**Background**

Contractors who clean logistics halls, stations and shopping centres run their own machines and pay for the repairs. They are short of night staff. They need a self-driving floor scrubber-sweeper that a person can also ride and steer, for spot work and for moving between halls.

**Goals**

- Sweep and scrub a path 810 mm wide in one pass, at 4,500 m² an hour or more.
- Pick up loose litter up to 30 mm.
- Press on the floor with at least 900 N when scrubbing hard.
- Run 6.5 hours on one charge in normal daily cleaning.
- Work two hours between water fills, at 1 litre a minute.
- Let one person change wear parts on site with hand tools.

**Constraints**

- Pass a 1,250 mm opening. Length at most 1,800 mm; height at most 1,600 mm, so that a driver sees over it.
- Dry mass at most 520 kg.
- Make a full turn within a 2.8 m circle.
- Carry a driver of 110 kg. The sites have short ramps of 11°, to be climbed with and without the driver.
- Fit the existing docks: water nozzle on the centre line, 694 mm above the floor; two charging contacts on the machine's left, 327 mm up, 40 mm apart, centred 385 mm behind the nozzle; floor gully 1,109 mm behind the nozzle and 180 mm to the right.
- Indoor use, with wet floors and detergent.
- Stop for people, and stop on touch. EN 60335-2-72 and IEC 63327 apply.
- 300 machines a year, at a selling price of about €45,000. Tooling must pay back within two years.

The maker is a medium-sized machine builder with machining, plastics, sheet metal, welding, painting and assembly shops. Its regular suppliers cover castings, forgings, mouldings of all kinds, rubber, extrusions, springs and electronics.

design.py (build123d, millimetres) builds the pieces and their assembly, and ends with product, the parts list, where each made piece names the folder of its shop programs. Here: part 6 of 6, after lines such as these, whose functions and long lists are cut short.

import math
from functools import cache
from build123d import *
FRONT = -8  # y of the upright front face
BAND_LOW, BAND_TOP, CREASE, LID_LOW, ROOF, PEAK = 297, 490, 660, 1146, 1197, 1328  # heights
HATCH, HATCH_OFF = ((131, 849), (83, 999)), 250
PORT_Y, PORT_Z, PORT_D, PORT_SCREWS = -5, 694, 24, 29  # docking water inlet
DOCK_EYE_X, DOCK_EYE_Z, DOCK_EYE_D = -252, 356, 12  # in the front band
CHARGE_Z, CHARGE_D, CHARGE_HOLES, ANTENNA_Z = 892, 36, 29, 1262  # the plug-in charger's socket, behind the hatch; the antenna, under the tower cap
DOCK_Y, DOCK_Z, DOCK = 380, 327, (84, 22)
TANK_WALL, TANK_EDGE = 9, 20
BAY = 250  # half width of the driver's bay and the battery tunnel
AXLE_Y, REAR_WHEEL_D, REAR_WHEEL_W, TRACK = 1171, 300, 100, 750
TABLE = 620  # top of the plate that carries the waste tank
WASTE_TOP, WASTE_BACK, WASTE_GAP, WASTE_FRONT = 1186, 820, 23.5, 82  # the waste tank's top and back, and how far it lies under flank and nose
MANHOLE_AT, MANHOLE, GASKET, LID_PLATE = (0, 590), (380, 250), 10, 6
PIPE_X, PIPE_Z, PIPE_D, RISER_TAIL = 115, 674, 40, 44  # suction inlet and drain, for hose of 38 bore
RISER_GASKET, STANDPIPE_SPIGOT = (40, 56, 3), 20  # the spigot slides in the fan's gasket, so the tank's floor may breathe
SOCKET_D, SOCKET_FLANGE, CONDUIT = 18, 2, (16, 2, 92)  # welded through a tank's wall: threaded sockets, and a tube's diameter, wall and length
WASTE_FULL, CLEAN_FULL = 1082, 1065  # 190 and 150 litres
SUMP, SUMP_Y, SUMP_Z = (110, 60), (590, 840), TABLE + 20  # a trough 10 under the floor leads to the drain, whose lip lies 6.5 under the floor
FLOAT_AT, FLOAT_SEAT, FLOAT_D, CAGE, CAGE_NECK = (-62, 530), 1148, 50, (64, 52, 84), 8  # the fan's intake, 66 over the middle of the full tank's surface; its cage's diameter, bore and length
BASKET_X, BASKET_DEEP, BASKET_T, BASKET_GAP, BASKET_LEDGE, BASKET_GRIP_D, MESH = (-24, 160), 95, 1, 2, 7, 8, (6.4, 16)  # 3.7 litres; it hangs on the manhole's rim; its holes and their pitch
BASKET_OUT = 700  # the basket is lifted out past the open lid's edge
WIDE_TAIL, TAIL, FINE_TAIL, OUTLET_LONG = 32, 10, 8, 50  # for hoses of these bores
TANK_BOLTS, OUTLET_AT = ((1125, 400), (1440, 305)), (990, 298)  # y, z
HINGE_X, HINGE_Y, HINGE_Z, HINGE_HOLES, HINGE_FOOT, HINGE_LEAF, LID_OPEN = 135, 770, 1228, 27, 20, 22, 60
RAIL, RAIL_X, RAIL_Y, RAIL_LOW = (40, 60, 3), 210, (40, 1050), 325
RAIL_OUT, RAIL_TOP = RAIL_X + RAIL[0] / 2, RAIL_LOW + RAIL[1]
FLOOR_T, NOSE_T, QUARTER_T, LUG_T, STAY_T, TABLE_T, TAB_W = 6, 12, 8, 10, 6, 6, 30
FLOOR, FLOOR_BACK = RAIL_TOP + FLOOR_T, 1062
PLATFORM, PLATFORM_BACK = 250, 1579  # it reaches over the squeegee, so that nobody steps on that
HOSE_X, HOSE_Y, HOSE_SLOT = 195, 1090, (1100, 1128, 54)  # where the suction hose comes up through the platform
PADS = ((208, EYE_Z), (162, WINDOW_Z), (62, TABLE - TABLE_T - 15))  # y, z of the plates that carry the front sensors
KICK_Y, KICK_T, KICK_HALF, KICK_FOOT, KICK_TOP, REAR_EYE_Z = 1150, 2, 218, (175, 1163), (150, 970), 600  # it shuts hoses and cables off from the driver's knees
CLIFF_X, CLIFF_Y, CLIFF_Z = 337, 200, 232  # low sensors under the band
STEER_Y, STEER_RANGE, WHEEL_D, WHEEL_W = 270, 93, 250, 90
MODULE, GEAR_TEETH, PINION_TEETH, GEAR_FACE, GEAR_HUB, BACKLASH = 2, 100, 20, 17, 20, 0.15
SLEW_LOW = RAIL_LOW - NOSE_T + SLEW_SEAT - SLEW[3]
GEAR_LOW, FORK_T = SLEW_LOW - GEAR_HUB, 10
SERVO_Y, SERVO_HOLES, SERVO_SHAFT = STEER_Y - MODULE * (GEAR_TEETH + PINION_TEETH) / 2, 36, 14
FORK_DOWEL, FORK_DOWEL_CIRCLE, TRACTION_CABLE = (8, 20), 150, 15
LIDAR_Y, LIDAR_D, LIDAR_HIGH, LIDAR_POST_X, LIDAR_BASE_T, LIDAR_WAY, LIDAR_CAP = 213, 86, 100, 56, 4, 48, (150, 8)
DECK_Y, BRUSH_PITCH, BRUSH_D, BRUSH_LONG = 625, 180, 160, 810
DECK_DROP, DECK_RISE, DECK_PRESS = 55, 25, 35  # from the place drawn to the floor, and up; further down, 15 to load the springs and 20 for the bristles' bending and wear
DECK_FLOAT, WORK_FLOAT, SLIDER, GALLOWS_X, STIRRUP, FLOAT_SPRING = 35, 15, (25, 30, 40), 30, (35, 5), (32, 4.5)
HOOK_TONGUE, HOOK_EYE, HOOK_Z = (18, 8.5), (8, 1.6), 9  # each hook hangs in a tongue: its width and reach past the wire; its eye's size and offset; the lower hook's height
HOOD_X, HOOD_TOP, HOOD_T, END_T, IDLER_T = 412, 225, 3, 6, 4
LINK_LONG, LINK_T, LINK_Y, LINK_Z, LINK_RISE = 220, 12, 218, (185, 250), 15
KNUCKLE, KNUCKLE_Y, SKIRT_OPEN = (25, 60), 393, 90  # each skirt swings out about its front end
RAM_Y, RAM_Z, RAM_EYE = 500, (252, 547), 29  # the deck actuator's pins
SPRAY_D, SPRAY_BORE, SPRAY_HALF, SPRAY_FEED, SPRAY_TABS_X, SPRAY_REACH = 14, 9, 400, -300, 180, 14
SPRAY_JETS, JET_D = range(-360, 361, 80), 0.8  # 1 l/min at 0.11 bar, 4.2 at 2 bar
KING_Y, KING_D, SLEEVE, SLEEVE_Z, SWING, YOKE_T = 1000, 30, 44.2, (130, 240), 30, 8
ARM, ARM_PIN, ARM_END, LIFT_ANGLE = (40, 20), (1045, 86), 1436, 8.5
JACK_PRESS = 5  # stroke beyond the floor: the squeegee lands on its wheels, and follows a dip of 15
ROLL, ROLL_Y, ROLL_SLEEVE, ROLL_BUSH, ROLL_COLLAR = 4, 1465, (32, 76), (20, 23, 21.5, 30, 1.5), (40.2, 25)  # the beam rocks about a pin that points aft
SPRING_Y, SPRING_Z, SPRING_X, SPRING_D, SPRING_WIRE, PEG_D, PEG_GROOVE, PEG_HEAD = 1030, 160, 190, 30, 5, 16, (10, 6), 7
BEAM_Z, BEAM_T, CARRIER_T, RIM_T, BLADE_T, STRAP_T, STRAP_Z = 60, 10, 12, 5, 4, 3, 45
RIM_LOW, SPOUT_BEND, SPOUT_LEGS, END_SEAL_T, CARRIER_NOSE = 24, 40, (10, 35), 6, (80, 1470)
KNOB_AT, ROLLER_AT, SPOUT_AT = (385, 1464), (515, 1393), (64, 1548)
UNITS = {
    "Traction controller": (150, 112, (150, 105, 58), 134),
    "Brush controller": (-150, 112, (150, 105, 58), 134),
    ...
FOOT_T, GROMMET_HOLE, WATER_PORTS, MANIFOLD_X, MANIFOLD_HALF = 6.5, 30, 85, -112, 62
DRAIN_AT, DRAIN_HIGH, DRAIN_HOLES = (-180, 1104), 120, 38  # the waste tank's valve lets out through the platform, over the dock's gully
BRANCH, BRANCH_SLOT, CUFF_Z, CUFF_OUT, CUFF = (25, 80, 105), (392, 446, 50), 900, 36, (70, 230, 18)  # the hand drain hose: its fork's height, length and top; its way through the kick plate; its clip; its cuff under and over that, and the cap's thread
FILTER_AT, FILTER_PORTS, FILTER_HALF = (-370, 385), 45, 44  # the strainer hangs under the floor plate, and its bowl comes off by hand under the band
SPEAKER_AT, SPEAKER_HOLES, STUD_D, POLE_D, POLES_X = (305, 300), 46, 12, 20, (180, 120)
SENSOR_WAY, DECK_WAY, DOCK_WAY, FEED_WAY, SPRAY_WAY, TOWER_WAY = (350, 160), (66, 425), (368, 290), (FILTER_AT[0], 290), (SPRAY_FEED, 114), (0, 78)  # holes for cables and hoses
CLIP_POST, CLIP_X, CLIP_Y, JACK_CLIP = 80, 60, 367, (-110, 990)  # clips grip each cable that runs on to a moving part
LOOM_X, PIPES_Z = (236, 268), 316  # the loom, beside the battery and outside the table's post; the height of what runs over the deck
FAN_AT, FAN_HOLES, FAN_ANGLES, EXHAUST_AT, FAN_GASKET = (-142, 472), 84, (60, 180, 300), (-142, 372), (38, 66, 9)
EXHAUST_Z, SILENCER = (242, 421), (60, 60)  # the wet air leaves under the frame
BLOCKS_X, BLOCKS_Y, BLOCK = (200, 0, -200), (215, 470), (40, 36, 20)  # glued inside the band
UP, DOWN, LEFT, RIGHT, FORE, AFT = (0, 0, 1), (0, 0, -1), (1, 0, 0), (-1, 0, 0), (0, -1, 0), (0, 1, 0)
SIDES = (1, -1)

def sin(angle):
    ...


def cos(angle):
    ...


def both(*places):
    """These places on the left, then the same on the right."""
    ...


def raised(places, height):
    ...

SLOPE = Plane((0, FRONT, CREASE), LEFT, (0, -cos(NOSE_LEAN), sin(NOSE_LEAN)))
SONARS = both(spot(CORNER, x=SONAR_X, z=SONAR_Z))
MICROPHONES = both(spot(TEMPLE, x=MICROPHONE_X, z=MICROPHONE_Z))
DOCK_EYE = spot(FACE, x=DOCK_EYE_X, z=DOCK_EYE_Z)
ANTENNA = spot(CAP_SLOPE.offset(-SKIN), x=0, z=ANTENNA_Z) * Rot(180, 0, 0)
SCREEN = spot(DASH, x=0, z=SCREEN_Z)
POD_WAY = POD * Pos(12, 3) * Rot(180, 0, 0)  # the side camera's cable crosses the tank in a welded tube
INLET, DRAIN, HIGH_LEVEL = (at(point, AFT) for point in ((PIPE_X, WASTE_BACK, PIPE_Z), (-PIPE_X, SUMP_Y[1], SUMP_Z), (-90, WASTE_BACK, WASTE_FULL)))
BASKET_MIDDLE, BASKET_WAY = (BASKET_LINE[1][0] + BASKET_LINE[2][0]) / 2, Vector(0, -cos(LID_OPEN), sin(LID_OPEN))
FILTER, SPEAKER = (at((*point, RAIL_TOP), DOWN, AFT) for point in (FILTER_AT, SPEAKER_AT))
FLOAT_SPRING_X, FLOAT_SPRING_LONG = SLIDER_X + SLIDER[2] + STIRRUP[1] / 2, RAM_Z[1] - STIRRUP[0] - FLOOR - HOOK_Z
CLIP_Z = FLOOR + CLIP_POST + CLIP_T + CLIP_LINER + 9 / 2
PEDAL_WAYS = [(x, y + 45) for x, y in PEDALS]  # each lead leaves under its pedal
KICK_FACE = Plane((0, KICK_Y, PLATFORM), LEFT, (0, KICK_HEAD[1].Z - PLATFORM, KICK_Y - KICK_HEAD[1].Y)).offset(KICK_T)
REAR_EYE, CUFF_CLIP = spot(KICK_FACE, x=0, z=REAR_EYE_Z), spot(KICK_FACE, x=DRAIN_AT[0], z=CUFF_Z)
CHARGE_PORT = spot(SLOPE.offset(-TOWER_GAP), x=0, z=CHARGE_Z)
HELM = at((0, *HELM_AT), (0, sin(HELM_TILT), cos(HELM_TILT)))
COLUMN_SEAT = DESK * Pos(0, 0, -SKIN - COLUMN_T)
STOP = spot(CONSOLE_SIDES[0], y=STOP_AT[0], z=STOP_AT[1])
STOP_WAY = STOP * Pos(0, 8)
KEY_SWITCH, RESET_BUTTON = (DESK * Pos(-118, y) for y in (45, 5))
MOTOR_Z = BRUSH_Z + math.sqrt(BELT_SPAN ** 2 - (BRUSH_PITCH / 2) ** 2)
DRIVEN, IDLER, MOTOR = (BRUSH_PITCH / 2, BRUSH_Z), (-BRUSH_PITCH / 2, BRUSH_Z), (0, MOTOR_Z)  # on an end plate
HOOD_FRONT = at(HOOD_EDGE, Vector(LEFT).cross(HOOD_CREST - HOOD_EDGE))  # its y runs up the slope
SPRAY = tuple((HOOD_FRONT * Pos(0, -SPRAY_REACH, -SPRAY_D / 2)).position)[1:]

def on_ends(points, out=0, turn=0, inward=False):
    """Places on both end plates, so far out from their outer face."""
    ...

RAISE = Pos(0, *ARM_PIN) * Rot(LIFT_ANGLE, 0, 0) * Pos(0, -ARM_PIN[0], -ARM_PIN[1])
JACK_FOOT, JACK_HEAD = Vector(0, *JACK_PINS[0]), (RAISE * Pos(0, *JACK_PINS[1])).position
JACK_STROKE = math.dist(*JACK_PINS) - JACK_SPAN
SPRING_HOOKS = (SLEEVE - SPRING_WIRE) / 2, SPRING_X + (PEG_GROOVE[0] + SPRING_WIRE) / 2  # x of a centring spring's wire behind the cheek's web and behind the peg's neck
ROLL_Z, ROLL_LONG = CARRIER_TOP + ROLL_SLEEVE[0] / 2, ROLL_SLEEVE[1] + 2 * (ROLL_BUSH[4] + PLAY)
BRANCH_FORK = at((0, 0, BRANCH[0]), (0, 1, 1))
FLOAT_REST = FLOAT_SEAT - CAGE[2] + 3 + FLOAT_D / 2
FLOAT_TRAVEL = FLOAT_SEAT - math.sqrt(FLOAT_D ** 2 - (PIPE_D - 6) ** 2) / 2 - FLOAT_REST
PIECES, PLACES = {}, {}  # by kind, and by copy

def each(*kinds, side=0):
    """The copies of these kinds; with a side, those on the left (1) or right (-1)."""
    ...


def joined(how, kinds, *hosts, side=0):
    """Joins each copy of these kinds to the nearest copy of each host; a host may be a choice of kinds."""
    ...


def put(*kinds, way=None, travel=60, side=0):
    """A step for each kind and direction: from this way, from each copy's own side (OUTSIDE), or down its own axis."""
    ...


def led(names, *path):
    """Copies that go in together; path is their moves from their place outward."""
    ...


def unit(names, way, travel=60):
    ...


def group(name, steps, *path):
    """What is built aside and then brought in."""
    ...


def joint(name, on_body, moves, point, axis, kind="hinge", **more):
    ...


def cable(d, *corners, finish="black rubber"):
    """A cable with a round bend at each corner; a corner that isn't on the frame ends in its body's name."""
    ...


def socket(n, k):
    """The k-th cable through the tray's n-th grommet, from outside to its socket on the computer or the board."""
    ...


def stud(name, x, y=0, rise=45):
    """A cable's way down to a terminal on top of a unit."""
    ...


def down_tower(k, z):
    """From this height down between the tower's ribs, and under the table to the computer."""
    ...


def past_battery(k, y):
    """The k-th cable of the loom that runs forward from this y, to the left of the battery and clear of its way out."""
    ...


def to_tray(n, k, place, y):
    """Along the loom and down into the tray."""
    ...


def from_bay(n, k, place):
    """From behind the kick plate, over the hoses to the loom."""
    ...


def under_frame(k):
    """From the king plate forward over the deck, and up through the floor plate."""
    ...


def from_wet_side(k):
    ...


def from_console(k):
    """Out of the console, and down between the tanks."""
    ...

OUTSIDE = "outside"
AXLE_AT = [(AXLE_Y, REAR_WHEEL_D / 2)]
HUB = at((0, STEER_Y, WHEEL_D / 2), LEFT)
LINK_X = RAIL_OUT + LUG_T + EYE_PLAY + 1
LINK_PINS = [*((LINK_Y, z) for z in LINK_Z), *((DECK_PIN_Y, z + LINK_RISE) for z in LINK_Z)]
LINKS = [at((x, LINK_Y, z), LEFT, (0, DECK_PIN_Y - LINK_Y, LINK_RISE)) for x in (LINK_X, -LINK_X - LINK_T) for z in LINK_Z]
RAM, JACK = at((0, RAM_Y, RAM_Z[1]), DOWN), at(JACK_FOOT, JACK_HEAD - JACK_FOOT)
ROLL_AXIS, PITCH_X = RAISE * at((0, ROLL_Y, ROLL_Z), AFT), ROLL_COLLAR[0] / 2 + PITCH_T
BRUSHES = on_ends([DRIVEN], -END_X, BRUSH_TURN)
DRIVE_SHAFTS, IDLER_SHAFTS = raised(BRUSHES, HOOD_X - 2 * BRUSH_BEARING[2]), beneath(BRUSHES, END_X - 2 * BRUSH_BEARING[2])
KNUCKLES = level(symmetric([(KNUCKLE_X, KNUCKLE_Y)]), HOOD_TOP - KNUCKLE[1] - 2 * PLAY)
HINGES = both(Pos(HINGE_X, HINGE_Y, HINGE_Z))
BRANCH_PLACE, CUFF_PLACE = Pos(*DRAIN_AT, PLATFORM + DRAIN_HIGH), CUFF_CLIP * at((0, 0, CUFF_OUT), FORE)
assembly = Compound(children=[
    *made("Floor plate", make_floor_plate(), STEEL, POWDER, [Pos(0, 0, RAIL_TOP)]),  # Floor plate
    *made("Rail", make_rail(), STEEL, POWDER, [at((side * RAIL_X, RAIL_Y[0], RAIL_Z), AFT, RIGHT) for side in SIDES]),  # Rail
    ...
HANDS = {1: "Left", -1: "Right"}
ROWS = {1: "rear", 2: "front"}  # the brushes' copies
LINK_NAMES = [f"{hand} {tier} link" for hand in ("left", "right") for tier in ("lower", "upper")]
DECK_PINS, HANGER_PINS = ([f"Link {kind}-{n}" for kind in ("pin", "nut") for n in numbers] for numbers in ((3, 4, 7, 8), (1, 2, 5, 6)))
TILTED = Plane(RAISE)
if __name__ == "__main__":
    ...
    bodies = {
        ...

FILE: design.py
        "deck": each("Hood", "End plate", "Right end plate", "Deck lug", "Ram lug", "Spray bar", "Spray nipple", "Spray tab", "Spray screw", "Spray plug", *DECK_PINS, "Ram pin", "Ram nut", "Hood nut",
                     "Idler door", "Idler door screw", "Bearing housing", "Drive housing screw", "Idler housing screw", "Brush bearing outer", "Brush motor", "Motor screw", "Belt", "Cover standoff",
                     "Belt cover", "Cover screw", "Skirt post", "Skirt bracket", "Skirt pin", "Skirt nut", "Hopper", "Hopper top", "Hopper runner", "Hopper guide", "Hopper grip", "Hopper side", "Hopper knob"),
        **{f"{hand.lower()} skirt": each("Skirt arm", "Skirt knuckle", "Side skirt", "Skirt strip", "Skirt screw", "Wiper arm", "Wiper", "Wiper strip", "Wiper screw", side=side) for side, hand in HANDS.items()},
        **{f"{hand.lower()} latch": each("Skirt latch", side=side) for side, hand in HANDS.items()},
        "deck slider": each("Float pin", "Float nut", "Float slider", "Spring stirrup"),
        "deck actuator": each("Deck actuator"),
        "deck ram": each("Deck ram"),
        **{f"{row} brush": [copy for kind in ("Brush", "Drive shaft", "Idler shaft", "Key", "Brush pulley", "Shaft washer", "Shaft screw", "Brush bearing inner") for copy in each(kind)[n - 1::2]] for n, row in ROWS.items()},
        **{f"{row} rotor": [f"Motor shaft-{n}", f"Motor pulley-{n}"] for n, row in ROWS.items()},
        "yoke": each("Yoke sleeve", "Yoke cheek", "Yoke bush", "Yoke pin", "Yoke nut"),
        "squeegee": each("Squeegee arm", "Arm bush", "Arm lug", "Arm pin", "Arm nut", "Pitch cheek", "Pitch bolt", "Pitch nut", "Roll pin", "Roll washer", "Roll bolt"),
        "beam": each("Carrier", "Roll sleeve", "Roll bush", "End seal", "Squeegee beam", "Front rim", "Rear rim", "Spout", "Front blade", "Rear blade", "Front strap", "Rear strap", "Strap screw",
                     "Beam knob", "Roller pin", "Support lug", "Support washer", "Support pin", "Support nut"),
        **{f"{hand.lower()} support": each("Support wheel", side=side) for side, hand in HANDS.items()},
        "squeegee actuator": each("Squeegee actuator"),
        "squeegee ram": each("Squeegee ram"),
        **{f"{hand.lower()} roller": each("Guard roller", side=side) for side, hand in HANDS.items()},
        "hand wheel": each("Steering column", "Hand wheel", "Hand wheel washer", "Hand wheel screw"),
        "lid": each("Lid", "Lid plate", "Lid gasket", "Hinge leaf", "Lid screw"),
        "impeller": each("Impeller"),
        "hatch": each("Hatch", "Magnet"),
        "float ball": each("Float ball"),
        "basket": each("Basket", "Basket shield", "Basket side", "Basket grip"),
    }

    joins = [
        *joined("weld", ["Cross tube", "Floor plate"], "Rail-1", "Rail-2"),
        *joined("weld", ["Rail bush", "Outrigger", "Quarter plate", "Link hanger", "Ledge-1", "Ledge-2"], "Rail"),
        *joined("weld", ["Ledge-3", "Ledge-4"], "Quarter plate"),
        *joined("weld", ["Axle tube", "Platform", "King plate"], "Quarter plate-1", "Quarter plate-2"),
        *joined("weld", ["Platform"], "Cross tube-3"),
        *joined("weld", ["Stub axle"], "Axle tube"),
        *joined("weld", ["King pin", "Stop peg", "Spring peg"], "King plate"),
        *joined("weld", ["Cross tube", "Outrigger", "Gallows", "Spring lug", "Battery keeper", "Exhaust stub", "Table post", "Door stay", "Sensor stay", "Bumper leg", "Partition"], "Floor plate"),
        *([leg, rail, "weld"] for leg, rail in zip(each("Bumper leg"), each("Rail"))),
        *joined("weld", ["Guard tab"], "Gear guard"),
        *joined("weld", ["Apron"], "Bumper plate"),
        *joined("glue", ["Safety edge"], "Apron"),
        *joined("weld", ["Motor cheek", "Outer cheek", "Fork stop"], "Fork crown"),
        *joined("press", ["Fork dowel"], "Steering gear"),
        *joined("press", ["Wheel bearing outer"], "Rear wheel"),
        *joined("snap", ["Hub cap"], "Rear wheel"),
        *joined("weld", ["End plate", "Right end plate", "Deck lug", "Ram lug", "Hopper guide", "Hood nut-1", "Hood nut-2"], "Hood"),
        *joined("weld", ["Hood nut-3"], "Hopper guide"),
        *(join for side, plate in zip(SIDES, ("End plate", "Right end plate")) for join in joined("weld", ["Skirt post", "Skirt bracket"], plate)[side < 0::2]),
        *joined("weld", ["Skirt knuckle", "Wiper arm"], "Skirt arm"),
        *joined("weld", ["Spray tab", "Spray nipple"], "Spray bar"),
        *joined("weld", ["Hopper side"], "Hopper", "Hopper top"),
        *joined("weld", ["Hopper top"], "Hopper", "Hopper runner"),
        *joined("weld", ["Hopper grip"], "Hopper side"),
        *joined("press", ["Link bush"], "Deck link"),
        *joined("glue", ["Motor pulley"], "Motor shaft"),  # retaining compound; the key carries the torque
        *joined("weld", ["Yoke cheek"], "Yoke sleeve"),
        *joined("press", ["Yoke bush"], "Yoke sleeve"),
        *joined("weld", ["Arm lug"], "Squeegee arm"),
        *joined("weld", ["Pitch cheek"], "Roll pin"),
        *joined("weld", ["Roll sleeve"], "Carrier"),
        *joined("press", ["Roll bush"], "Roll sleeve"),
        *joined("press", ["Arm bush"], "Squeegee arm"),
        *joined("weld", ["Front rim", "Rear rim", "Spout", "Support lug"], "Squeegee beam"),
        *joined("glue", ["End seal"], "Front rim", "Rear rim"),
        *joined("weld", ["Column bracket"], "Column foot"),
        *joined("glue", ["Fan gasket"], "Fan"),
        *joined("press", ["Dock contact"], "Dock block"),  # sold moulded in
        *joined("press", ["Board standoff"], "Electronics tray"),
        *joined("weld", ["Tower plate", "Tower rib", "Sensor pad-3", "Door tab"], "Table"),
        *joined("weld", ["Tower plate", "Sensor pad-1", "Sensor pad-2", "Lidar shelf"], "Tower rib-1", "Tower rib-2"),
        *joined("weld", ["Panel boss", "Hinge socket", "Waste insert", "Tank strut", "Standpipe", "Drain tail"], "Waste tank"),
        *joined("clamp", ["Silencer"], "Exhaust stub"),
        *joined("weld", ["Baffle"], "Tank strut-1", "Tank strut-2"),
        *joined("weld", ["Basket", "Basket grip"], "Basket shield", "Basket side"),
        *joined("clamp", ["Drain branch"], "Drain valve"),
        *joined("snap", ["Drain cuff"], "Cuff clip"),
        *joined("press", ["Pole boot"], "Battery"),
        *joined("press", ["Terminal boot"], ("Traction controller", "Brush controller", "Fuse holder", "Contactor", "Precharge resistor", "Servo fuse", "Brush fuse")),
        *joined("glue", ["Lid gasket", "Lid plate"], "Lid"),
        *(join for side, hand in HANDS.items() for join in [
            *joined("weld", ["Tank boss", "Kick boss", "Tank socket", "Tank insert", "Conduit", "Outlet tail"], f"{hand} clean tank", side=side),
            *joined("press", ["Filler cap"], f"{hand} clean tank", side=side),
            *joined("glue", each("Band block")[len(BLOCKS_X):], f"{hand} band", side=side),
            *joined("glue", ["Shoulder tab"], f"{hand} shoulder", side=side),
            *joined("glue", [f"{hand} lens"], "Front cover", f"{hand} light strip")]),
        *joined("glue", each("Band block")[:len(BLOCKS_X)], "Front band"),
        *joined("glue", ["Sonar"], "Front cover"),
        *joined("glue", ["Microphone", "Antenna"], "Tower cap"),
        *joined("glue", ["Dock sensor"], "Front band"),
        *joined("glue", ["Magnet"], "Hatch"),
        # Thread locker. Every screw in metal that has no patch or lock nut gets it; only those at turning parts are listed
        *([screw, shaft, "glue"] for screw, shaft in zip(each("Shaft screw"), each("Drive shaft", "Idler shaft"))),
        *(join for screw, host in (("Axle bolt", "Stub axle"), ("King bolt", "King pin"), ("Roll bolt", "Roll pin"), ("Support nut", "Support pin"), ("Roller pin", "Squeegee beam"), ("Hand wheel screw", "Steering column")) for join in joined("glue", [screw], host)),
    ]

    joints = [
        joint("steering", "frame", "fork", (0, STEER_Y, SLEW_LOW), UP, range=[-STEER_RANGE, STEER_RANGE]),
        joint("pinion", "frame", "pinion", (0, SERVO_Y, RAIL_LOW), UP),
        joint("traction", "fork", "drive wheel", HUB.position, LEFT),
        *(joint(f"{hand.lower()} wheel", "frame", f"{hand.lower()} wheel", (side * TRACK / 2, *AXLE_AT[0]), LEFT) for side, hand in HANDS.items()),
        *(joint(name, "frame", name, place.position, LEFT) for name, place in zip(LINK_NAMES, raised(LINKS, LINK_T / 2))),
        joint("deck pivot", LINK_NAMES[0], "deck", (LINK_X + LINK_T / 2, *LINK_PINS[2]), LEFT),
        joint("deck float", "frame", "deck slider", RAM.position, UP, "slide", range=[0, DECK_FLOAT], after={"deck lift": DECK_DROP}),
        joint("deck actuator", "deck slider", "deck actuator", RAM.position, LEFT),
        joint("deck lift", "deck actuator", "deck ram", RAM.position, DOWN, "slide", range=[-DECK_RISE, DECK_DROP + DECK_PRESS], after={"deck float": 0}),
        *(joint(f"{row} brush", "deck", f"{row} brush", place.position, Plane(place).z_dir) for row, place in zip(ROWS.values(), DRIVE_SHAFTS)),
        *(joint(f"{row} rotor", "deck", f"{row} rotor", place.position, Plane(place).z_dir) for row, place in zip(ROWS.values(), on_ends([MOTOR], -END_T))),
        *(joint(f"{hand} latch", "deck", f"{hand} latch", PLACES[copy].position, UP, "slide", range=[0, 20], loose=True) for hand, copy in zip(("left", "right"), each("Skirt latch"))),
        *(joint(f"{hand} skirt", "deck", f"{hand} skirt", place.position, way, range=[0, SKIRT_OPEN], after={f"{hand} latch": 20}) for hand, place, way in zip(("left", "right"), KNUCKLES, (DOWN, UP))),
        joint("squeegee swing", "frame", "yoke", (0, KING_Y, SLEEVE_Z[0]), UP, range=[-SWING, SWING]),
        joint("squeegee arm", "yoke", "squeegee", (0, *ARM_PIN), LEFT),
        joint("squeegee actuator", "yoke", "squeegee actuator", JACK_FOOT, LEFT),
        joint("squeegee lift", "squeegee actuator", "squeegee ram", JACK_FOOT, Plane(JACK).z_dir, "slide", range=[0, JACK_STROKE + JACK_PRESS]),
        joint("squeegee roll", "squeegee", "beam", (ROLL_AXIS * Pos(0, 0, ROLL_LONG / 2)).position, TILTED.y_dir, range=[-ROLL, ROLL], holds_by="load"),
        *(joint(f"{hand.lower()} roller", "beam", f"{hand.lower()} roller", PLACES[copy].position, TILTED.z_dir) for copy, hand in zip(each("Guard roller"), HANDS.values())),
        *(joint(f"{hand.lower()} support", "beam", f"{hand.lower()} support", PLACES[copy].position, LEFT) for copy, hand in zip(each("Support wheel"), HANDS.values())),
        joint("hand wheel", "frame", "hand wheel", COLUMN_SEAT.position, Plane(HELM).z_dir, holds_by=["Steering sensor-1", "Steering column-1"]),
        joint("lid", "frame", "lid", HINGES[0].position, RIGHT, range=[0, LID_OPEN], holds_by=["Hinge base-1", "Hinge leaf-1"]),
        joint("fan", "frame", "impeller", PLACES["Fan-1"].position, UP),
        joint("hatch", "frame", "hatch", CHARGE_PORT.position, SLOPE.z_dir, "slide", range=[0, HATCH_OFF], loose=True, holds_by=["Magnet-1", "Tower plate-1"]),
        joint("float", "frame", "float ball", (*FLOAT_AT, FLOAT_REST), UP, "slide", range=[0, FLOAT_TRAVEL], holds_by="load"),
        joint("basket", "frame", "basket", (sum(BASKET_X) / 2, MANHOLE_AT[1], WASTE_TOP), BASKET_WAY, "slide", range=[0, BASKET_OUT], loose=True, after={"lid": LID_OPEN}),
    ]

    def spindle(n, way):
        """Steps for a bearing housing with its two bearings and its shaft."""
        shaft, inward = each("Drive shaft", "Idler shaft")[n - 1], [-v for v in way]
        return [*put(f"Bearing housing-{n}"), *(step for k in (n, n + 4) for step in unit([f"Brush bearing outer-{k}", f"Brush bearing inner-{k}"], way)), *put(shaft, way=inward, travel=80)]

    frame_steps = [
        *put("Floor plate"), *put("Rail", "Rail bush", "Cross tube", "Sensor stay", "Bumper leg", way=DOWN, travel=100),
        *put("Outrigger", "Quarter plate", "Link hanger", "Ledge", "Door stay", way=OUTSIDE), *put("Axle tube", travel=700), *put("Stub axle"),
        *put("Platform", way=AFT, travel=460), *put("King plate", way=DOWN, travel=100), *put("King pin", "Stop peg", "Spring peg"), *put("Gallows", "Spring lug", "Battery keeper", "Exhaust stub", "Table post", "Partition", way=UP, travel=160),
        *put("Nose plate", way=DOWN, travel=200), *put("Nose bolt", "Fork stop screw"), *group("gear guard", [*put("Gear guard"), *put("Guard tab", way=UP)], (0, 0, -200)), *put("Guard screw"),
        *put("Filter", "Filter screw", "Speaker", "Speaker screw", each("Grommet")[-1]),
        *put("Manifold", way=FORE, travel=100), *put("Manifold screw", "Drain valve", "Drain valve screw", "Floor grommet", "Clip standoff"), *put("Silencer", way=DOWN),
        *unit(["Clip band", "Clip liner"], UP), *unit(["Large clip band", "Large clip liner"], UP), *unit(["Small clip band", "Small clip liner"], DOWN),
        *put("Clip washer-1", "Clip washer-2", "Clip washer-4"), *led(["Clip washer-3"], (0, 0, 1), (0, -20, 20)), *put("Clip screw"),
    ]
    steering_steps = [
        *unit(["Slew outer ring", "Slew inner ring"], DOWN), *put("Slew screw"), *unit(["Steering servo", "Servo shaft"], UP, 200), *put("Servo screw"),
        *put("Steering pinion", way=DOWN), *put("Pinion screw"), *group("gear", [*put("Steering gear"), *put("Fork dowel", way=DOWN)], (0, 0, -60)),
        *group("fork", [*put("Fork crown"), *put("Motor cheek", "Outer cheek", way=DOWN), *put("Fork stop")], (0, 0, -80)), *put("Fork screw"),
        *unit(["Wheel gearbox", "Traction motor", "Parking brake", "Drive wheel"], DOWN, 200), *put("Drive bolt", "Hub bush", "Hub bolt", travel=120),
    ]
    wheel_steps = [step for n, side in enumerate(SIDES, 1) for step in group(f"wheel {n}", [
        *put(f"Rear wheel-{n}"), *unit([f"Wheel bearing outer-{n}", f"Wheel bearing inner-{n}"], (-side, 0, 0)), *put(f"Wheel spacer-{n}", travel=90),
        *unit([f"Wheel bearing outer-{n + 2}", f"Wheel bearing inner-{n + 2}"], (side, 0, 0))], (side * 120, 0, 0))]
    squeegee_steps = [
        *group("yoke", [*put("Yoke sleeve"), *put("Yoke cheek", way=OUTSIDE), *put("Yoke bush")], (0, 0, -130)), *put("King washer", "King bolt"),
        *led(["Squeegee actuator", "Squeegee ram"], (0, 50, -12), (0, 160, 0), (0, 0, -220)),
        *group("arm", [*put("Squeegee arm"), *put("Arm lug", way=UP), *put("Arm bush")], (0, 0, -160)),
        *put("Yoke pin", "Arm pin", travel=80), *put("Yoke nut", "Arm nut", travel=20), *put("Centring spring", way=DOWN),
        *group("roll head", [*put("Roll pin"), *put("Pitch cheek", way=OUTSIDE)], TILTED.z_dir * -60), *put("Pitch bolt", "Pitch nut", travel=75),
        *group("carrier", [*put("Carrier", "Roll sleeve", way=UP), *put("Roll bush")], TILTED.y_dir * 85, (0, 100, -30)), *put("Roll washer", "Roll bolt"),
        *group("beam", [*put("Squeegee beam", "Spout"), *put("Front rim", "Rear rim", "Support lug", "End seal", "Front blade", "Front strap", "Rear blade", "Rear strap", way=tuple(-TILTED.z_dir)),
                        *put("Strap screw", "Guard roller", "Roller pin", "Support washer", "Support wheel", "Support pin"), *put("Support nut", travel=15)], TILTED.y_dir * 60, (0, 200, -10)), *put("Beam knob", travel=26),
    ]
    deck_steps = [
        *put("Hood"), *put("Deck lug", "Ram lug", "Hopper guide", way=UP), *put("End plate", "Right end plate", "Skirt post", "Hood nut"), *put("Skirt bracket", way=UP),
        *group("spray bar", put("Spray bar", "Spray nipple", "Spray tab", "Spray plug"), Plane(HOOD_FRONT).z_dir * 4, (0, -10, -14), (0, -80, 0)), *put("Spray screw"),
        *(step for n, side in enumerate(SIDES, 1) for step in [
            *group(f"drive spindle {n}", spindle(n, (side, 0, 0)), (-side * 60, 0, 0), (0, 0, -150)), *put(f"Key-{n}", way=tuple(Plane(BRUSHES[n - 1]).y_dir), travel=10),
            *put("Drive housing screw", side=side), *put(f"Brush-{n}", way=(-side, 0, 0), travel=900),
            *group(f"idler spindle {n}", [*spindle(n + 2, (-side, 0, 0)), *put(f"Shaft washer-{n + 2}", f"Shaft screw-{n + 2}", f"Idler door-{n}"), *put("Idler housing screw", side=-side)], (-side * 100, 0, 0)),
            *led([f"Brush motor-{n}", f"Motor shaft-{n}"], (-side * 40, 0, 0), (0, 0, 150))]),
        *put("Idler door screw", "Motor screw", "Motor pulley", "Brush pulley", "Shaft washer-1", "Shaft washer-2", "Shaft screw-1", "Shaft screw-2"),
        {"put": each("Belt"), "in_place": "wound"},  # it is slipped over both pulleys while the motor is slack in its slots
        *put("Cover standoff", "Belt cover", "Cover screw"),
        *(step for name, side in zip(LINK_NAMES, (1, 1, -1, -1)) for step in group(name, put(*bodies[name]), (side * 40, 0, 0))), *put(*DECK_PINS, travel=35),
    ]
    bay_steps = [
        *put(*UNITS, travel=260), *put("Unit screw", "Terminal boot"),
        *group("electronics", [*put("Electronics tray"), *put("Board standoff", way=DOWN), *put(*each("Grommet")[:-1], "Computer", "Computer screw", "IO board", "Board screw", travel=90)], (0, 0, 260)),
        *put("Tray standoff", "Electronics lid", "Tray screw", travel=100), *unit(["Dock block", "Dock contact"], LEFT), *put("Dock screw", "Low sensor", "Low sensor screw", "Pedal", "Presence pedal", "Pedal screw"),
        *group("front band", [*put("Front band", "Dock sensor"), *put(*each("Band block")[:len(BLOCKS_X)], way=AFT)], (0, -250, 0)),
        *(step for side, hand in HANDS.items() for step in group(f"{hand} band", [*put(f"{hand} band"), *put(*each("Band block")[len(BLOCKS_X):], way=(-side, 0, 0), side=side)], (side * 100, 0, 0))), *put("Band screw"),
    ]
    tower_steps = [
        *put("Table"), *put("Tower rib", way=UP), *put("Tower plate", "Lidar shelf", "Door tab"), *put("Sensor pad", way=AFT),
        *put("Upper camera", "Window camera", "Depth camera", travel=120), *put("Camera screw", "Nose standoff", "Charge socket", "Charge screw"), *unit(["Fan", "Impeller"], DOWN), *put("Fan screw", "Fan gasket"),
    ]
    waste_steps = [
        *put("Waste tank", "Waste insert", "Hinge socket", "Panel boss", "Drain tail", "Level switch-1"),
        *group("riser", [*put("Riser"), *put("Riser gasket", way=AFT)], (0, -160, 0), (0, 0, 600)), *put("Riser nut"),
        *put("Tank strut", travel=600), *led(["Baffle"], (0, 90, 0), (0, 0, 300)), *led(["Standpipe", "Demister", "Float ball"], (0, 0, STANDPIPE_SPIGOT + TANK_WALL + 1), (0, 60, 0), (0, 0, 600)),
    ]
    rear_steps = [
        *(step for side, hand in HANDS.items() for step in group(f"{hand} tank", put(f"{hand} clean tank", "Tank insert", "Tank socket", "Tank boss", "Kick boss", "Conduit", "Outlet tail", "Filler cap",
                                                                                   "Level switch-2", "Level switch-3", "Tail lamp housing", "Tail lamp lens", "Lamp screw", travel=100, side=side), (side * 450, 0, 0))),
        *put("Tank washer", "Tank bolt", "Grab handle", "Handle screw", "Side camera", "Side camera screw", "Camera pod", "Pod screw", "Touch screen", "Screen screw"),
        *put("Type plate", way=OUTSIDE), *put("Type plate screw"),
        *group("column", [*put("Column foot", "Column bracket"), *unit(["Steering sensor", "Steering column"], -Plane(HELM).z_dir), *put("Sensor screw", travel=20)], (0, 0, 100)), *put("Column washer", "Column screw", travel=24),
        *group("console", [*put("Console", "Key switch", "Reset button", "Panel nut", travel=35), *unit(["Stop box", "Stop button"], Plane(STOP).z_dir), *put("Stop screw", travel=15)], Plane(HELM).z_dir * 31, (0, 0, 150)),
        *put("Console screw", "Hand wheel", "Hand wheel washer", "Hand wheel screw"),
    ]
    cover_steps = [
        *(step for side, hand in HANDS.items() for step in group(f"{hand} shoulder", [*put(f"{hand} shoulder"), *put("Shoulder tab", way=(-side, 0, 0), side=side)], (side * 350, -100, 0))),
        *group("cap", put("Tower cap", "Microphone", "Antenna"), (0, 0, 160)),
        *group("nose", [*put("Front cover"), *put("Left lens", "Right lens", "Left light strip", "Right light strip", "Water inlet", way=AFT), *put("Sonar", "Inlet screw")], (0, -250, 0)), *put("Nose screw"),
        *group("hatch", [*put("Hatch"), *put("Magnet", way=tuple(-SLOPE.z_dir))], SLOPE.z_dir * 60),
        *group("lidar", put("Lidar base", "Lidar", "Lidar screw"), (0, 0, 60)), *put("Lidar post", "Lidar cap", "Lidar cap screw"),
        *group("basket", [*put("Basket"), *put("Basket shield", way=RIGHT), *put("Basket grip", "Basket side")], BASKET_WAY * 150),
        *group("lid", [*put("Lid"), *put("Lid plate", "Lid gasket", way=DOWN), *(step for n in (1, 2) for step in unit([f"Hinge base-{n}", f"Hinge leaf-{n}"], UP)), *put("Lid screw")], (0, 0, 150)), *put("Hinge screw"),
    ]
    service_steps = [  # what is taken out in use goes in last
        *group("battery", put("Battery", "Pole boot"), (0, 1100, 0)), *put("Battery bolt", "Drain branch"), *put("Left door", "Right door", "Door screw", "Low door screw", travel=150),
        *group("kick plate", put("Kick plate", "Rear camera", "Rear camera screw", "Cuff clip", "Cuff clip screw"), (0, 8, 40), (0, 600, 0)), *put("Kick screw"), *unit(["Drain cuff", "Drain cap"], KICK_FACE.z_dir),
        *group("hopper", [*put("Hopper", "Hopper top", "Hopper runner", way=UP), *put("Hopper side", "Hopper grip", way=OUTSIDE)], (900, 0, 0)), *put("Hopper knob", travel=20),
        *(step for side, hand in HANDS.items() for step in group(f"{hand} skirt", [*put("Skirt knuckle", "Skirt arm", "Wiper arm", "Side skirt", "Skirt strip", "Skirt screw", way=OUTSIDE, side=side),
                                                                                    *put("Wiper", "Wiper strip", "Wiper screw", side=side)], (side * 160, 0, 0))),
        *put("Skirt pin", travel=80), *put("Skirt nut", "Skirt latch", travel=25),
    ]
    order = [
        *frame_steps, *steering_steps, *wheel_steps, *put("Axle washer", "Axle bolt", "Hub cap"), *squeegee_steps,
        *unit(["Deck actuator", "Deck ram"], DOWN, 350), *group("deck", deck_steps, (0, 0, -300)), *put(*HANGER_PINS, travel=35), *put("Ram pin", "Ram nut", travel=75),
        *put("Float slider", "Spring stirrup"), *put("Float pin", "Float nut", travel=140), *put("Float spring", way=OUTSIDE),
        *bay_steps, *group("tower", tower_steps, (0, 0, 300)), *put("Table screw"),
        *group("waste tank", waste_steps, (0, 0, STANDPIPE_SPIGOT + 0.5), (0, 200, 4), (0, 0, 800)), *put("Waste washer", "Waste screw"),
        *group("bumper", [*put("Bumper plate"), *put("Apron", "Fringe", way=DOWN), *put("Fringe screw", "Fringe nut"), *put("Edge box", way=DOWN), *put("Edge box screw"), *put("Safety edge", way=UP)], (0, 0, -150)), *put("Bumper bolt"),
        *rear_steps, *cover_steps, *service_steps,
    ]

    # The key's first pole goes to the battery's signal socket: with the key off, the BMS opens its switch, and poles and auxiliary socket are dead.
    #   The same socket has CAN to the computer, which reads charge, heat and faults there, and docks with 15% left.
    # Charging: the dock's contacts (60 A) and the socket behind the hatch (40 A) each have a fused socket of the battery. It is dead until a charger's voltage
    #   wakes the BMS, which needs neither key nor computer. The dock also feeds the converter's second input, through a fuse and a diode.
    # 51.2 V, 150 A: battery, fuse, two contactors in series; then the traction controller (wheel motor 60 A peak on 3 x 10 mm2, with its brake and encoder in one sleeve),
    #   a 15 A fuse for the steering servo (12 A peak), and a 60 A fuse for the brush controller (two brush motors, 25 A peak each, and the fan, 10 A).
    #   The first contactor charges the drives' 10 mF through 10 ohm (5 A, 13 J); the second bridges the resistor a second later.
    #   Each coil's lead brings back a mirror contact, and the safety relay doesn't reset unless both have opened.
    # 24 V, 15 A: the converter, from the battery's fused auxiliary socket; then the IO board, which has a fuse for each of lamps, safety relay (2 A, with both contactors' coils) and
    #   computer (lidar, window camera, screen, speaker).
    # 24 V, 7.5 A, DRIVE: from the IO board's fuse through the safety relay's third output and back; both actuators, pump, spray valve and drain valve.
    #   Stop button and safety edge open the relay until the reset button is pressed: that cuts DRIVE, takes the enable from both controllers and the servo,
    #   and drops both contactors, which sets the brake. With the key at manual, the released presence pedal does the same but leaves the contactors shut.
    #   While the reset button is held, a pressed edge is muted, and the traction controller allows only reverse at a creep. Without power, the brake's lever frees the wheel.
    #   Lidar, cameras and the two low sensors, which see feet, stop the robot short of what is ahead; within 0.3 m of it, it creeps at the 0.12 m/s that the edge's 15 mm cover.
    # 5 V: the IO board's regulator (sonars; three level switches, each on its own input; pedal and hand wheel, each on two) and the computer's ports
    #   (cameras, low sensors, dock sensor, microphones).
    # Plugs, the ties along the fixed cables, and the clip at each hose end aren't drawn
    WATER_Z, HOSE = FLOOR + WATER_PORTS, "grey rubber"
    cables = [
        cable(10, (180, 549, 565), (180, 500, 565), *stud("Fuse holder", 14), finish="red rubber"),
        cable(10, *stud("Fuse holder", -14, rise=79)[::-1], *stud("Contactor", 14), finish="red rubber"),
        cable(10, *stud("Contactor", -14)[::-1], *stud("Second contactor", 14), finish="red rubber"),
        cable(10, *stud("Second contactor", -14, rise=80)[::-1], *stud("Traction controller", -44, 30), finish="red rubber"),
        *(cable(3, *stud("Second contactor", side * 14, rise=34 + 4 * side)[::-1], *stud("Precharge resistor", side * 14, rise=68 + 4 * side), finish="red rubber") for side in SIDES),
        cable(10, (120, 549, 565), (120, 480, 565), *stud("Traction controller", -22, 30, 60)),
        cable(8, *stud("Second contactor", -14, rise=30)[::-1], *stud("Brush fuse", 14, rise=60), finish="red rubber"),
        cable(8, *stud("Brush fuse", -14, rise=70)[::-1], (-106, 280, 497), *stud("Brush controller", 44, 30), finish="red rubber"),
        cable(4, *stud("Traction controller", -44, 30, 24)[::-1], (50, 186, 470), *stud("Servo fuse", 14, rise=30), finish="red rubber"),
        cable(4, *stud("Servo fuse", -14, rise=52)[::-1], (62, 200, 479), (62, SERVO_Y + 8, 479), (44, SERVO_Y + 8, 479), finish="red rubber"),
        cable(4, (147, 549, 535), (147, 424, 535), *socket(0, 4)),
        cable(8, (120, 549, 565), (120, 520, 565), (100, 440, 520), (40, 390, 520), (-128, 310, 515), *stud("Brush controller", 22, 30, 60)),
        *(cable(8, (385 + k, DOCK_Y - 48, 345), (DOCK_WAY[0] + k, DOCK_WAY[1] - 3, 345), (DOCK_WAY[0] + k, DOCK_WAY[1] - 3, 510 + k), (205, 440, 510 + k), (198, 549, 510 + k), finish=finish) for k, finish in ((5, "red rubber"), (-5, "black rubber"))),
        cable(7, (70, 549, 565), (70, 532, 565), (92, 515, 565), (92, 380, 565), (-98, 335, 470), (-98, 330, 408), (-98, 297.5, 408)),
        cable(5, (375, DOCK_Y - 48, 360), *((DOCK_WAY[0] - 4, DOCK_WAY[1] + 7, z) for z in (360, 548)), (-112, 322, 548), (-112, 322, 408), (-112, 297.5, 408)),
        cable(12, *((CHARGE_PORT * Pos(0, -y, -16)).position for y in (CHARGE_D / 2, 60)), (26, 64, 730), (26, 64, 636), (26, 126, 536), (-198, 300, 536), (-198, 380, 510), (-198, 549, 510), finish="red rubber"),
        cable(6, (-150, 212.5, 408), (-150, 189, 408), (60, 189, 408), (150, 178, 408), *socket(4, 0)),
        cable(5, *socket(4, 1)[::-1], *socket(3, 8)),
        cable(4, *stud("Traction controller", 10, -30, 30)[::-1], (140, 170, 477), *socket(3, 7)),
        cable(4, *stud("Traction controller", -10, -30, 25)[::-1], *stud("Brush controller", 0, -30, 25)),
        cable(4, (44, SERVO_Y, 487), *stud("Traction controller", -22, 30, 38)),
        cable(4, (44, SERVO_Y - 8, 493), (70, SERVO_Y - 8, 493), *stud("Traction controller", 0, -30, 44)),
        cable(TRACTION_CABLE, *stud("Traction controller", 22, 30, 64)[::-1], *((x, STEER_Y, CLIP_Z + 3) for x in (172, 48, -3)), (0, STEER_Y, 415),
              *((x, STEER_Y, z, "fork") for x, z in ((0, 380), (-22, GEAR_LOW - 8), (40, GEAR_LOW - 8), (112, GEAR_LOW - 8), (112, 207))), finish="orange rubber"),
        cable(4, *((x, STEER_Y, z, "fork") for x, z in ((127, 198), (141, 198), (141, 170)))),
        *(cable(9, *stud("Brush controller", x, 30)[::-1], (2 * x - 50, 285, CLIP_Z + 30 * (side > 0)), (side * CLIP_X, 310, CLIP_Z), *((side * CLIP_X, DECK_WAY[1] + 4, z) for z in (CLIP_Z, 306)), (side * 100, 490, 300),
                (side * 120, DECK_Y, MOTOR_Z, "deck"), (side * 260, DECK_Y, MOTOR_Z, "deck"), finish="orange rubber") for side, x in ((1, 0), (-1, -22))),
        cable(7, *stud("Brush controller", -44, 30)[::-1], (-215, 400, 492), (-215, FAN_AT[1], 492), (FAN_AT[0] - 45, FAN_AT[1], 492)),
        cable(5, (21, 458, 440, "deck actuator"), (40, 458, 440, "deck actuator"), (66, 438, 470), (115, 436, 430), (200, 436, 430), *socket(1, 0)),
        cable(5, (-54, 1120, 221, "squeegee actuator"), (-132, 1120, 221, "squeegee actuator"), (-138, 1078, 190, "squeegee actuator"), *((JACK_CLIP[0], y, PLATFORM - 4.8) for y in (1008, 952)), *under_frame(0), *socket(1, 1)),
        cable(5, (SPRAY_FEED + 30, 250, 433), (-251, 250, 433), (-251, 250, 480), (-280, 215, 545), *from_wet_side(0), (200, 185, 470), *socket(4, 2)),
        cable(4, *stud("Valve", 0, rise=60)[::-1], *from_wet_side(1), (220, 190, 545), *socket(4, 3)),
        cable(5, *stud("Safety relay", -14, rise=25)[::-1], (291, 424, 504), *socket(2, 8)),
        cable(7, (280, 445, 460), (258, 445, 460), *socket(1, 4)),
        cable(4, (280, 495, 445), (250, 495, 445), (230, 515, 445), (171, 515, 440), (161, 495, 435), (143, 495, 435)),
        cable(4, *stud("Safety relay", -14, rise=75)[::-1], (-22, 352, 556), (-22, 352, 435), (-22, 374, 435)),
        *(cable(4, *stud("Safety relay", -14, rise=rise)[::-1], *end) for rise, end in (
            (35, stud("Traction controller", 18, -30, 75)), (45, [(60, 60, 526), *stud("Brush controller", 15, -30, 75)]), (55, [(80, SERVO_Y, 496), (44, SERVO_Y, 496)]))),  # the enable leads
        cable(4, *((RESET_BUTTON * Pos(0, 0, z)).position for z in (-28, -48)), (-90, 895, 1222), *from_console(5), *past_battery(14, 838), *stud("Safety relay", 14, rise=35)),
        *(cable(4, (side * 462, 300, 131), (side * 462, 318, 131), (side * 428, 318, 119), (side * 428, 296, 119)) for side in SIDES),
        cable(4, (412, 296, 119), (412, 322, 119), (374, 296, 170), (374, 296, 530), *stud("Safety relay", 14)),

        cable(4, STOP_WAY.position, (STOP_WAY * Pos(0, 0, -45)).position, *from_console(0), *past_battery(9, 838), *stud("Safety relay", 14, rise=70)),
        *(cable(4, *((KEY_SWITCH * Pos(x, 0, z)).position for z in (-28, -42)), (x - 90, 910, 1216), *from_console(k), *past_battery(9 + k, 838), *end)
          for k, x, end in ((1, -3, [(153, 522, 535), (153, 549, 535)]), (3, 3, stud("Safety relay", 14, rise=55)))),
        cable(4, *((COLUMN_SEAT * Pos(x, 0, -18)).position for x in (-27, -50)), *from_console(2), *to_tray(2, 2, 11, 838)),
        cable(4, *((HIGH_LEVEL * Pos(0, 0, z)).position for z in (1, 15)), *from_console(4)[2:], *to_tray(2, 3, 13, 838)),
        cable(4, (1 - BAY, 1090, 450), (-LOOM_X[0], 1090, 450), (-LOOM_X[0], 1096, 730), *from_bay(2, 4, 0)),
        cable(4, (DRAIN_AT[0] + 78, DRAIN_AT[1] + 10, 300), (DRAIN_AT[0] + 78, 1132, 300), (DRAIN_AT[0] + 50, 1134, 375), (-224, 1134, 375), (-224, 1112, 382), (-226, 1110, 440), (-LOOM_X[0], 1108, 730), *from_bay(1, 5, 6)),
        cable(4, (1 - BAY, 1165, CLEAN_FULL), (-LOOM_X[0], 1165, CLEAN_FULL), (-LOOM_X[0], 1122, 1010), (-200, 1098, 730), *from_bay(2, 7, 1)),
        *(cable(4, (x, y, PLATFORM), (x, y, 234), *((math.copysign(RAIL_OUT - 5, x), run, 240) for run in (y, 946)), *under_frame(k), *end)
          for k, (x, y), end in zip((1, 2), PEDAL_WAYS, ([(262, 455, 440), (280, 455, 440)], socket(2, 5)))),
        cable(5, (SCREEN * Pos(0, 64, 10)).position, (0, 1123, 1020), (0, 1100, 730), *from_bay(0, 0, 2)),
        cable(4, REAR_EYE.position, (0, 1102, REAR_EYE_Z), (10, 1102, 730), *from_bay(0, 1, 3)),
        *(cable(5, way.position, (way * Pos(0, 0, CONDUIT[2] + 24)).position, (side * 226, 1118, 985), (side * 190, 1104, 730), *from_bay(0, 2 + k, 4 + k)) for k, (side, way) in enumerate(zip(SIDES, both(POD_WAY)))),
        *(cable(4, (side * 340, 1400, 225), (side * 244, 1400, 225), (side * 244, 1330, 225), (side * 244, 940, 400), *([(-LOOM_X[0], 930, 685), (-60, 930, 685), (60, 930, 630), (LOOM_X[0], 930, 630)] if side < 0 else []), *to_tray(1, 2 + k, 7 + k, 930)) for k, side in enumerate(SIDES)),
        cable(5, (0, LIDAR_Y, PEAK + LIDAR_BASE_T), (0, LIDAR_Y, 1295), (0, 234, 1255), (0, 230, 1212), *down_tower(2, 1190)),
        *(cable(3.5, (0, y, z), (0, y + 15, z), *down_tower(k, z - 26)) for k, (y, z) in zip((0, 4), PADS)),
        cable(4, (0, *PADS[2]), (0, 110, PADS[2][1]), (90, 160, 575), *socket(3, 5)),
        *(cable(2.5, *((place * Pos(0, 0, z)).position for z in (-10, -55)), (side * 14, 238, 1210), *down_tower(k, 1190)) for place, side, k in zip(MICROPHONES, SIDES, (3, 1))),
        *(cable(4, (side * CLIFF_X, 180, CLIFF_Z + 36), (side * CLIFF_X, 180, 300), (side * SENSOR_WAY[0], SENSOR_WAY[1], 350), (side * SENSOR_WAY[0], SENSOR_WAY[1], 555), *from_wet_side(3) * (side < 0), (135 + side * 20, 176, 555), *socket(3, 6 + side / 3)) for side in SIDES),
        *(cable(3, (side * 200, FRONT + 9, 574), (side * 200, 45, 574), (230, 150, 560), *socket(5, k)) for k, side in enumerate(SIDES)),
        *(cable(3, *((place * Pos(0, 0, z)).position for z in (-22, -45)), (side * 300, 135, 585), *from_wet_side(2) * (side < 0), (270, 165, 570), *socket(5, 2 + k)) for k, (side, place) in enumerate(zip(SIDES, SONARS))),
        cable(3, *((DOCK_EYE * Pos(0, 0, z)).position for z in (-13.5, -50)), *((-SENSOR_WAY[0], SENSOR_WAY[1] - 6, z) for z in (DOCK_EYE_Z, 545)), *from_wet_side(4), (130, 424, 580), *socket(0, 6)),
        cable(4, *((SPEAKER_AT[0] + 30 * cos(45) + run, SPEAKER_AT[1] - 30 * sin(45) - run, 372) for run in (0, 44)), (370, 185, 360), *((SENSOR_WAY[0] + 6, SENSOR_WAY[1], z) for z in (360, 500)), (128, 424, 500), *socket(0, 5)),
        cable(5, *((ANTENNA * Pos(-28, -y, 4)).position for y in (20, 55)), (-28, 230, 1212), *down_tower(9, 1190)),
        # Hoses: tanks, manifold, filter, pump, valve, spray bar; the dock's filling hose; the suction, exhaust and drain hose; the hand drain hose.
        *(cable(WIDE_TAIL + 8, (side * (BAY - OUTLET_LONG), *OUTLET_AT), (MANIFOLD_X + side * MANIFOLD_HALF, *OUTLET_AT), finish=HOSE) for side in SIDES),
        cable(TAIL + 4, *((MANIFOLD_X - 25, OUTLET_AT[0] - y, OUTLET_AT[1]) for y in (40, 60)), (MANIFOLD_X - 25, 860, PIPES_Z), (-162, 690, PIPES_Z), (-162, 500, PIPES_Z), (-270, 500, PIPES_Z),
              *((FILTER * Pos(x, 0, FILTER_PORTS)).position for x in (115, FILTER_HALF)), finish=HOSE),
        cable(TAIL + 4, (FILTER * Pos(-FILTER_HALF, 0, FILTER_PORTS)).position, *((*FEED_WAY, z) for z in (RAIL_TOP - FILTER_PORTS, FLOOR, 540)), (FEED_WAY[0], 470, 540), (SPRAY_FEED, 470, WATER_Z), (SPRAY_FEED, 391, WATER_Z), finish=HOSE),
        cable(TAIL + 4, *((SPRAY_FEED, y, WATER_Z) for y in (311, 226.5)), finish=HOSE),
        cable(FINE_TAIL + 4, (SPRAY_FEED, 153.5, WATER_Z), (*SPRAY_WAY, WATER_Z), (*SPRAY_WAY, 320), (SPRAY_FEED, 250, 300), (SPRAY_FEED - 90, 290, 230), (SPRAY_FEED, 350, SPRAY[1], "deck"), (SPRAY_FEED, SPRAY[0] - 27.5, SPRAY[1], "deck"), finish=HOSE),
        cable(FINE_TAIL + 4, (0, PORT_Y + 30, PORT_Z), (0, 64, PORT_Z), (0, 64, 636), (0, 100, 578), (-60, 230, 570), (-66, 419, 520), (-66, 419, PIPES_Z), (MANIFOLD_X + 25, 860, PIPES_Z), *((MANIFOLD_X + 25, OUTLET_AT[0] - y, OUTLET_AT[1]) for y in (60, 40)), finish=HOSE),
        cable(44, *((*(RAISE * Pos(SPOUT_AT[0], SPOUT_AT[1] - SPOUT_BEND - SPOUT_LEGS[1] - y, BEAM_Z + SPOUT_LEGS[0] + SPOUT_BEND)).position, "beam") for y in (0, 80)),
              (HOSE_X, 1275, 194), *((HOSE_X, HOSE_Y, z) for z in (195, 530, PIPE_Z)), (PIPE_X, 895, PIPE_Z), (PIPE_X, WASTE_BACK + RISER_TAIL, PIPE_Z)),  # a stretch hose, 1 to 3
        cable(44, (*EXHAUST_AT, TABLE - TABLE_T - 95), (*EXHAUST_AT, EXHAUST_Z[1])),
        cable(44, *((DRAIN * Pos(0, 0, z)).position for z in (36, 90)), *((*DRAIN_AT, z) for z in (SUMP_Z, 526, PLATFORM + DRAIN_HIGH + BRANCH[2]))),
        cable(44, *((BRANCH_PLACE * BRANCH_FORK * Pos(0, 0, BRANCH[1] + z)).position for z in (0, 75)), *((CUFF_PLACE * Pos(0, 0, -CUFF[0] - z)).position for z in (60, 0))),  # a stretch hose, 1.4 m with its cuff
    ]

    product = {
        "name": "TITAN 810 floor scrubbing robot",
        "yearly": 300,
        "pieces": PIECES,
        "bodies": bodies,
        "joins": joins,
        "joints": joints,
        "stops": [
            *({"joint": "steering", "at": side * STEER_RANGE, "between": ["Fork stop-1", f"Fork stop screw-{n}"]} for n, side in enumerate(SIDES, 1)),
            {"joint": "squeegee swing", "at": -SWING, "between": ["Yoke cheek-1", "Stop peg-1"]},
            {"joint": "squeegee swing", "at": SWING, "between": ["Yoke cheek-2", "Stop peg-2"]},
            {"joint": "lid", "at": 0, "between": ["Lid gasket-1", "Waste tank-1"]},
            {"joint": "float", "at": 0, "between": ["Float ball-1", "Demister-1"]},
            {"joint": "float", "at": FLOAT_TRAVEL, "between": ["Float ball-1", "Standpipe-1"]},
            *({"joint": "deck float", "at": end, "between": [f"Float slider-{n}", f"Gallows-{n}"]} for n in (1, 2) for end in (0, DECK_FLOAT)),
            *({"joint": f"{hand} skirt", "at": end, "between": [f"Skirt arm-{n}", f"{piece}-{n}"]} for n, hand in enumerate(("left", "right"), 1) for end, piece in ((0, "Skirt post"), (SKIRT_OPEN, "Skirt bracket"))),
            *({"joint": "squeegee roll", "at": -side * ROLL, "between": ["Carrier-1", f"Pitch cheek-{n}"]} for n, side in enumerate(SIDES, 1)),
        ],
        "loops": [
            *({"between": [name, "deck"], "at": list((place * Pos(LINK_LONG, 0, LINK_T / 2)).position), "axis": LEFT} for name, place in zip(LINK_NAMES[1:], LINKS[1:])),
            {"between": ["deck ram", "deck"], "at": [0, RAM_Y, RAM_Z[0]], "axis": LEFT},
            {"between": ["squeegee ram", "squeegee"], "at": list(JACK_HEAD), "axis": LEFT},
        ],
        "couples": [
            {"follows": "pinion", "drive": "steering", "ratio": -GEAR_TEETH / PINION_TEETH, "between": ["Steering pinion-1", "Steering gear-1"]},
            *({"follows": f"{row} rotor", "drive": f"{row} brush", "between": [f"Motor pulley-{n}", f"Brush pulley-{n}"], "belt": f"Belt-{n}"} for n, row in ROWS.items()),
        ],
        "springs": [
            *({"copy": copy, "from": ["yoke", [side * SPRING_HOOKS[0], SPRING_Y, SPRING_Z]], "to": ["frame", [side * SPRING_HOOKS[1], SPRING_Y, SPRING_Z]]} for copy, side in zip(each("Centring spring"), SIDES)),
            *({"copy": copy, "from": ["frame", [side * FLOAT_SPRING_X, RAM_Y, FLOOR + HOOK_Z]], "to": ["deck slider", [side * FLOAT_SPRING_X, RAM_Y, RAM_Z[1] - STIRRUP[0]]]} for copy, side in zip(each("Float spring"), SIDES)),
        ],
        "rolls": {"along": FORE, "wheels": [["traction", "Drive wheel-1"], ["left wheel", "Rear wheel-1"], ["right wheel", "Rear wheel-2"]], "driven_by": "traction"},
        "drives": [
            {"joint": "traction", "by": ["Wheel gearbox-1", "Drive wheel-1"], "rated": 90, "peak": 200, "speed": 816, "brake": True},
            {"joint": "steering", "by": ["Steering servo-1", "Servo shaft-1"], "rated": 100, "peak": 200, "speed": 90},
            {"joint": "deck lift", "by": ["Deck actuator-1", "Deck ram-1"], "rated": 2500, "peak": 3000, "speed": 12, "brake": True},
            *({"joint": f"{row} brush", "by": [f"Brush motor-{n}", f"Motor shaft-{n}"], "rated": 9, "peak": 20, "speed": 3600} for n, row in ROWS.items()),
            {"joint": "squeegee lift", "by": ["Squeegee actuator-1", "Squeegee ram-1"], "rated": 1500, "peak": 1800, "speed": 6, "brake": True},
            {"joint": "fan", "by": ["Fan-1", "Impeller-1"], "rated": 0.28, "peak": 0.5, "speed": 96000},
        ],
        "carries": [{"on": ["Platform-1"], "newtons": 1200}, {"on": ["Waste tank-1"], "newtons": 1860}, {"on": ["Left clean tank-1", "Right clean tank-1"], "newtons": 1470}],
        "spec": {"size": [1630, 1100, 1440], "grams": 450000, "volts": 51.2, "watts": 1180, "run_hours": 6.5, "flows": [
            {"of": "water", "bar": 2, "in": [SPRAY_FEED, SPRAY[0] - 25, SPRAY[1]], "out": [SPRAY_JETS[0], SPRAY[0], SPRAY[1] - 6], "bore": 0.7},
            {"of": "air", "bar": 0.17, "in": [PIPE_X, WASTE_BACK + 30, PIPE_Z], "out": [*EXHAUST_AT, TABLE - TABLE_T - 90], "open": {"float": 0}, "shut": {"float": FLOAT_TRAVEL}, "bore": 5}]},  # suction; the pipes have 34, basket and demister many small holes
        "cables": cables,
        "order": order,
        "show": [
            {"light": True, "seconds": 0.3},
            {"move": {"deck lift": DECK_DROP, "deck float": 0, "squeegee lift": JACK_STROKE}, "seconds": 1.2},
            {"move": {"deck lift": DECK_DROP + WORK_FLOAT, "deck float": WORK_FLOAT}, "seconds": 0.4},
            {"move": {"traction": 240, "rear brush": -1440, "front brush": -1440, "fan": 3600}, "seconds": 2, "steady": True},
            {"move": {"steering": 60, "hand wheel": 180, "squeegee swing": -20}, "seconds": 0.9},
            {"move": {"steering": -60, "hand wheel": -180, "squeegee swing": 20}, "seconds": 1.2},
            {"move": {"steering": 0, "hand wheel": 0, "squeegee swing": 0, "deck lift": DECK_DROP, "deck float": 0}, "seconds": 0.7},
            {"move": {"deck lift": 0, "deck float": 0, "squeegee lift": 0}, "seconds": 0.9},
        ],
    }
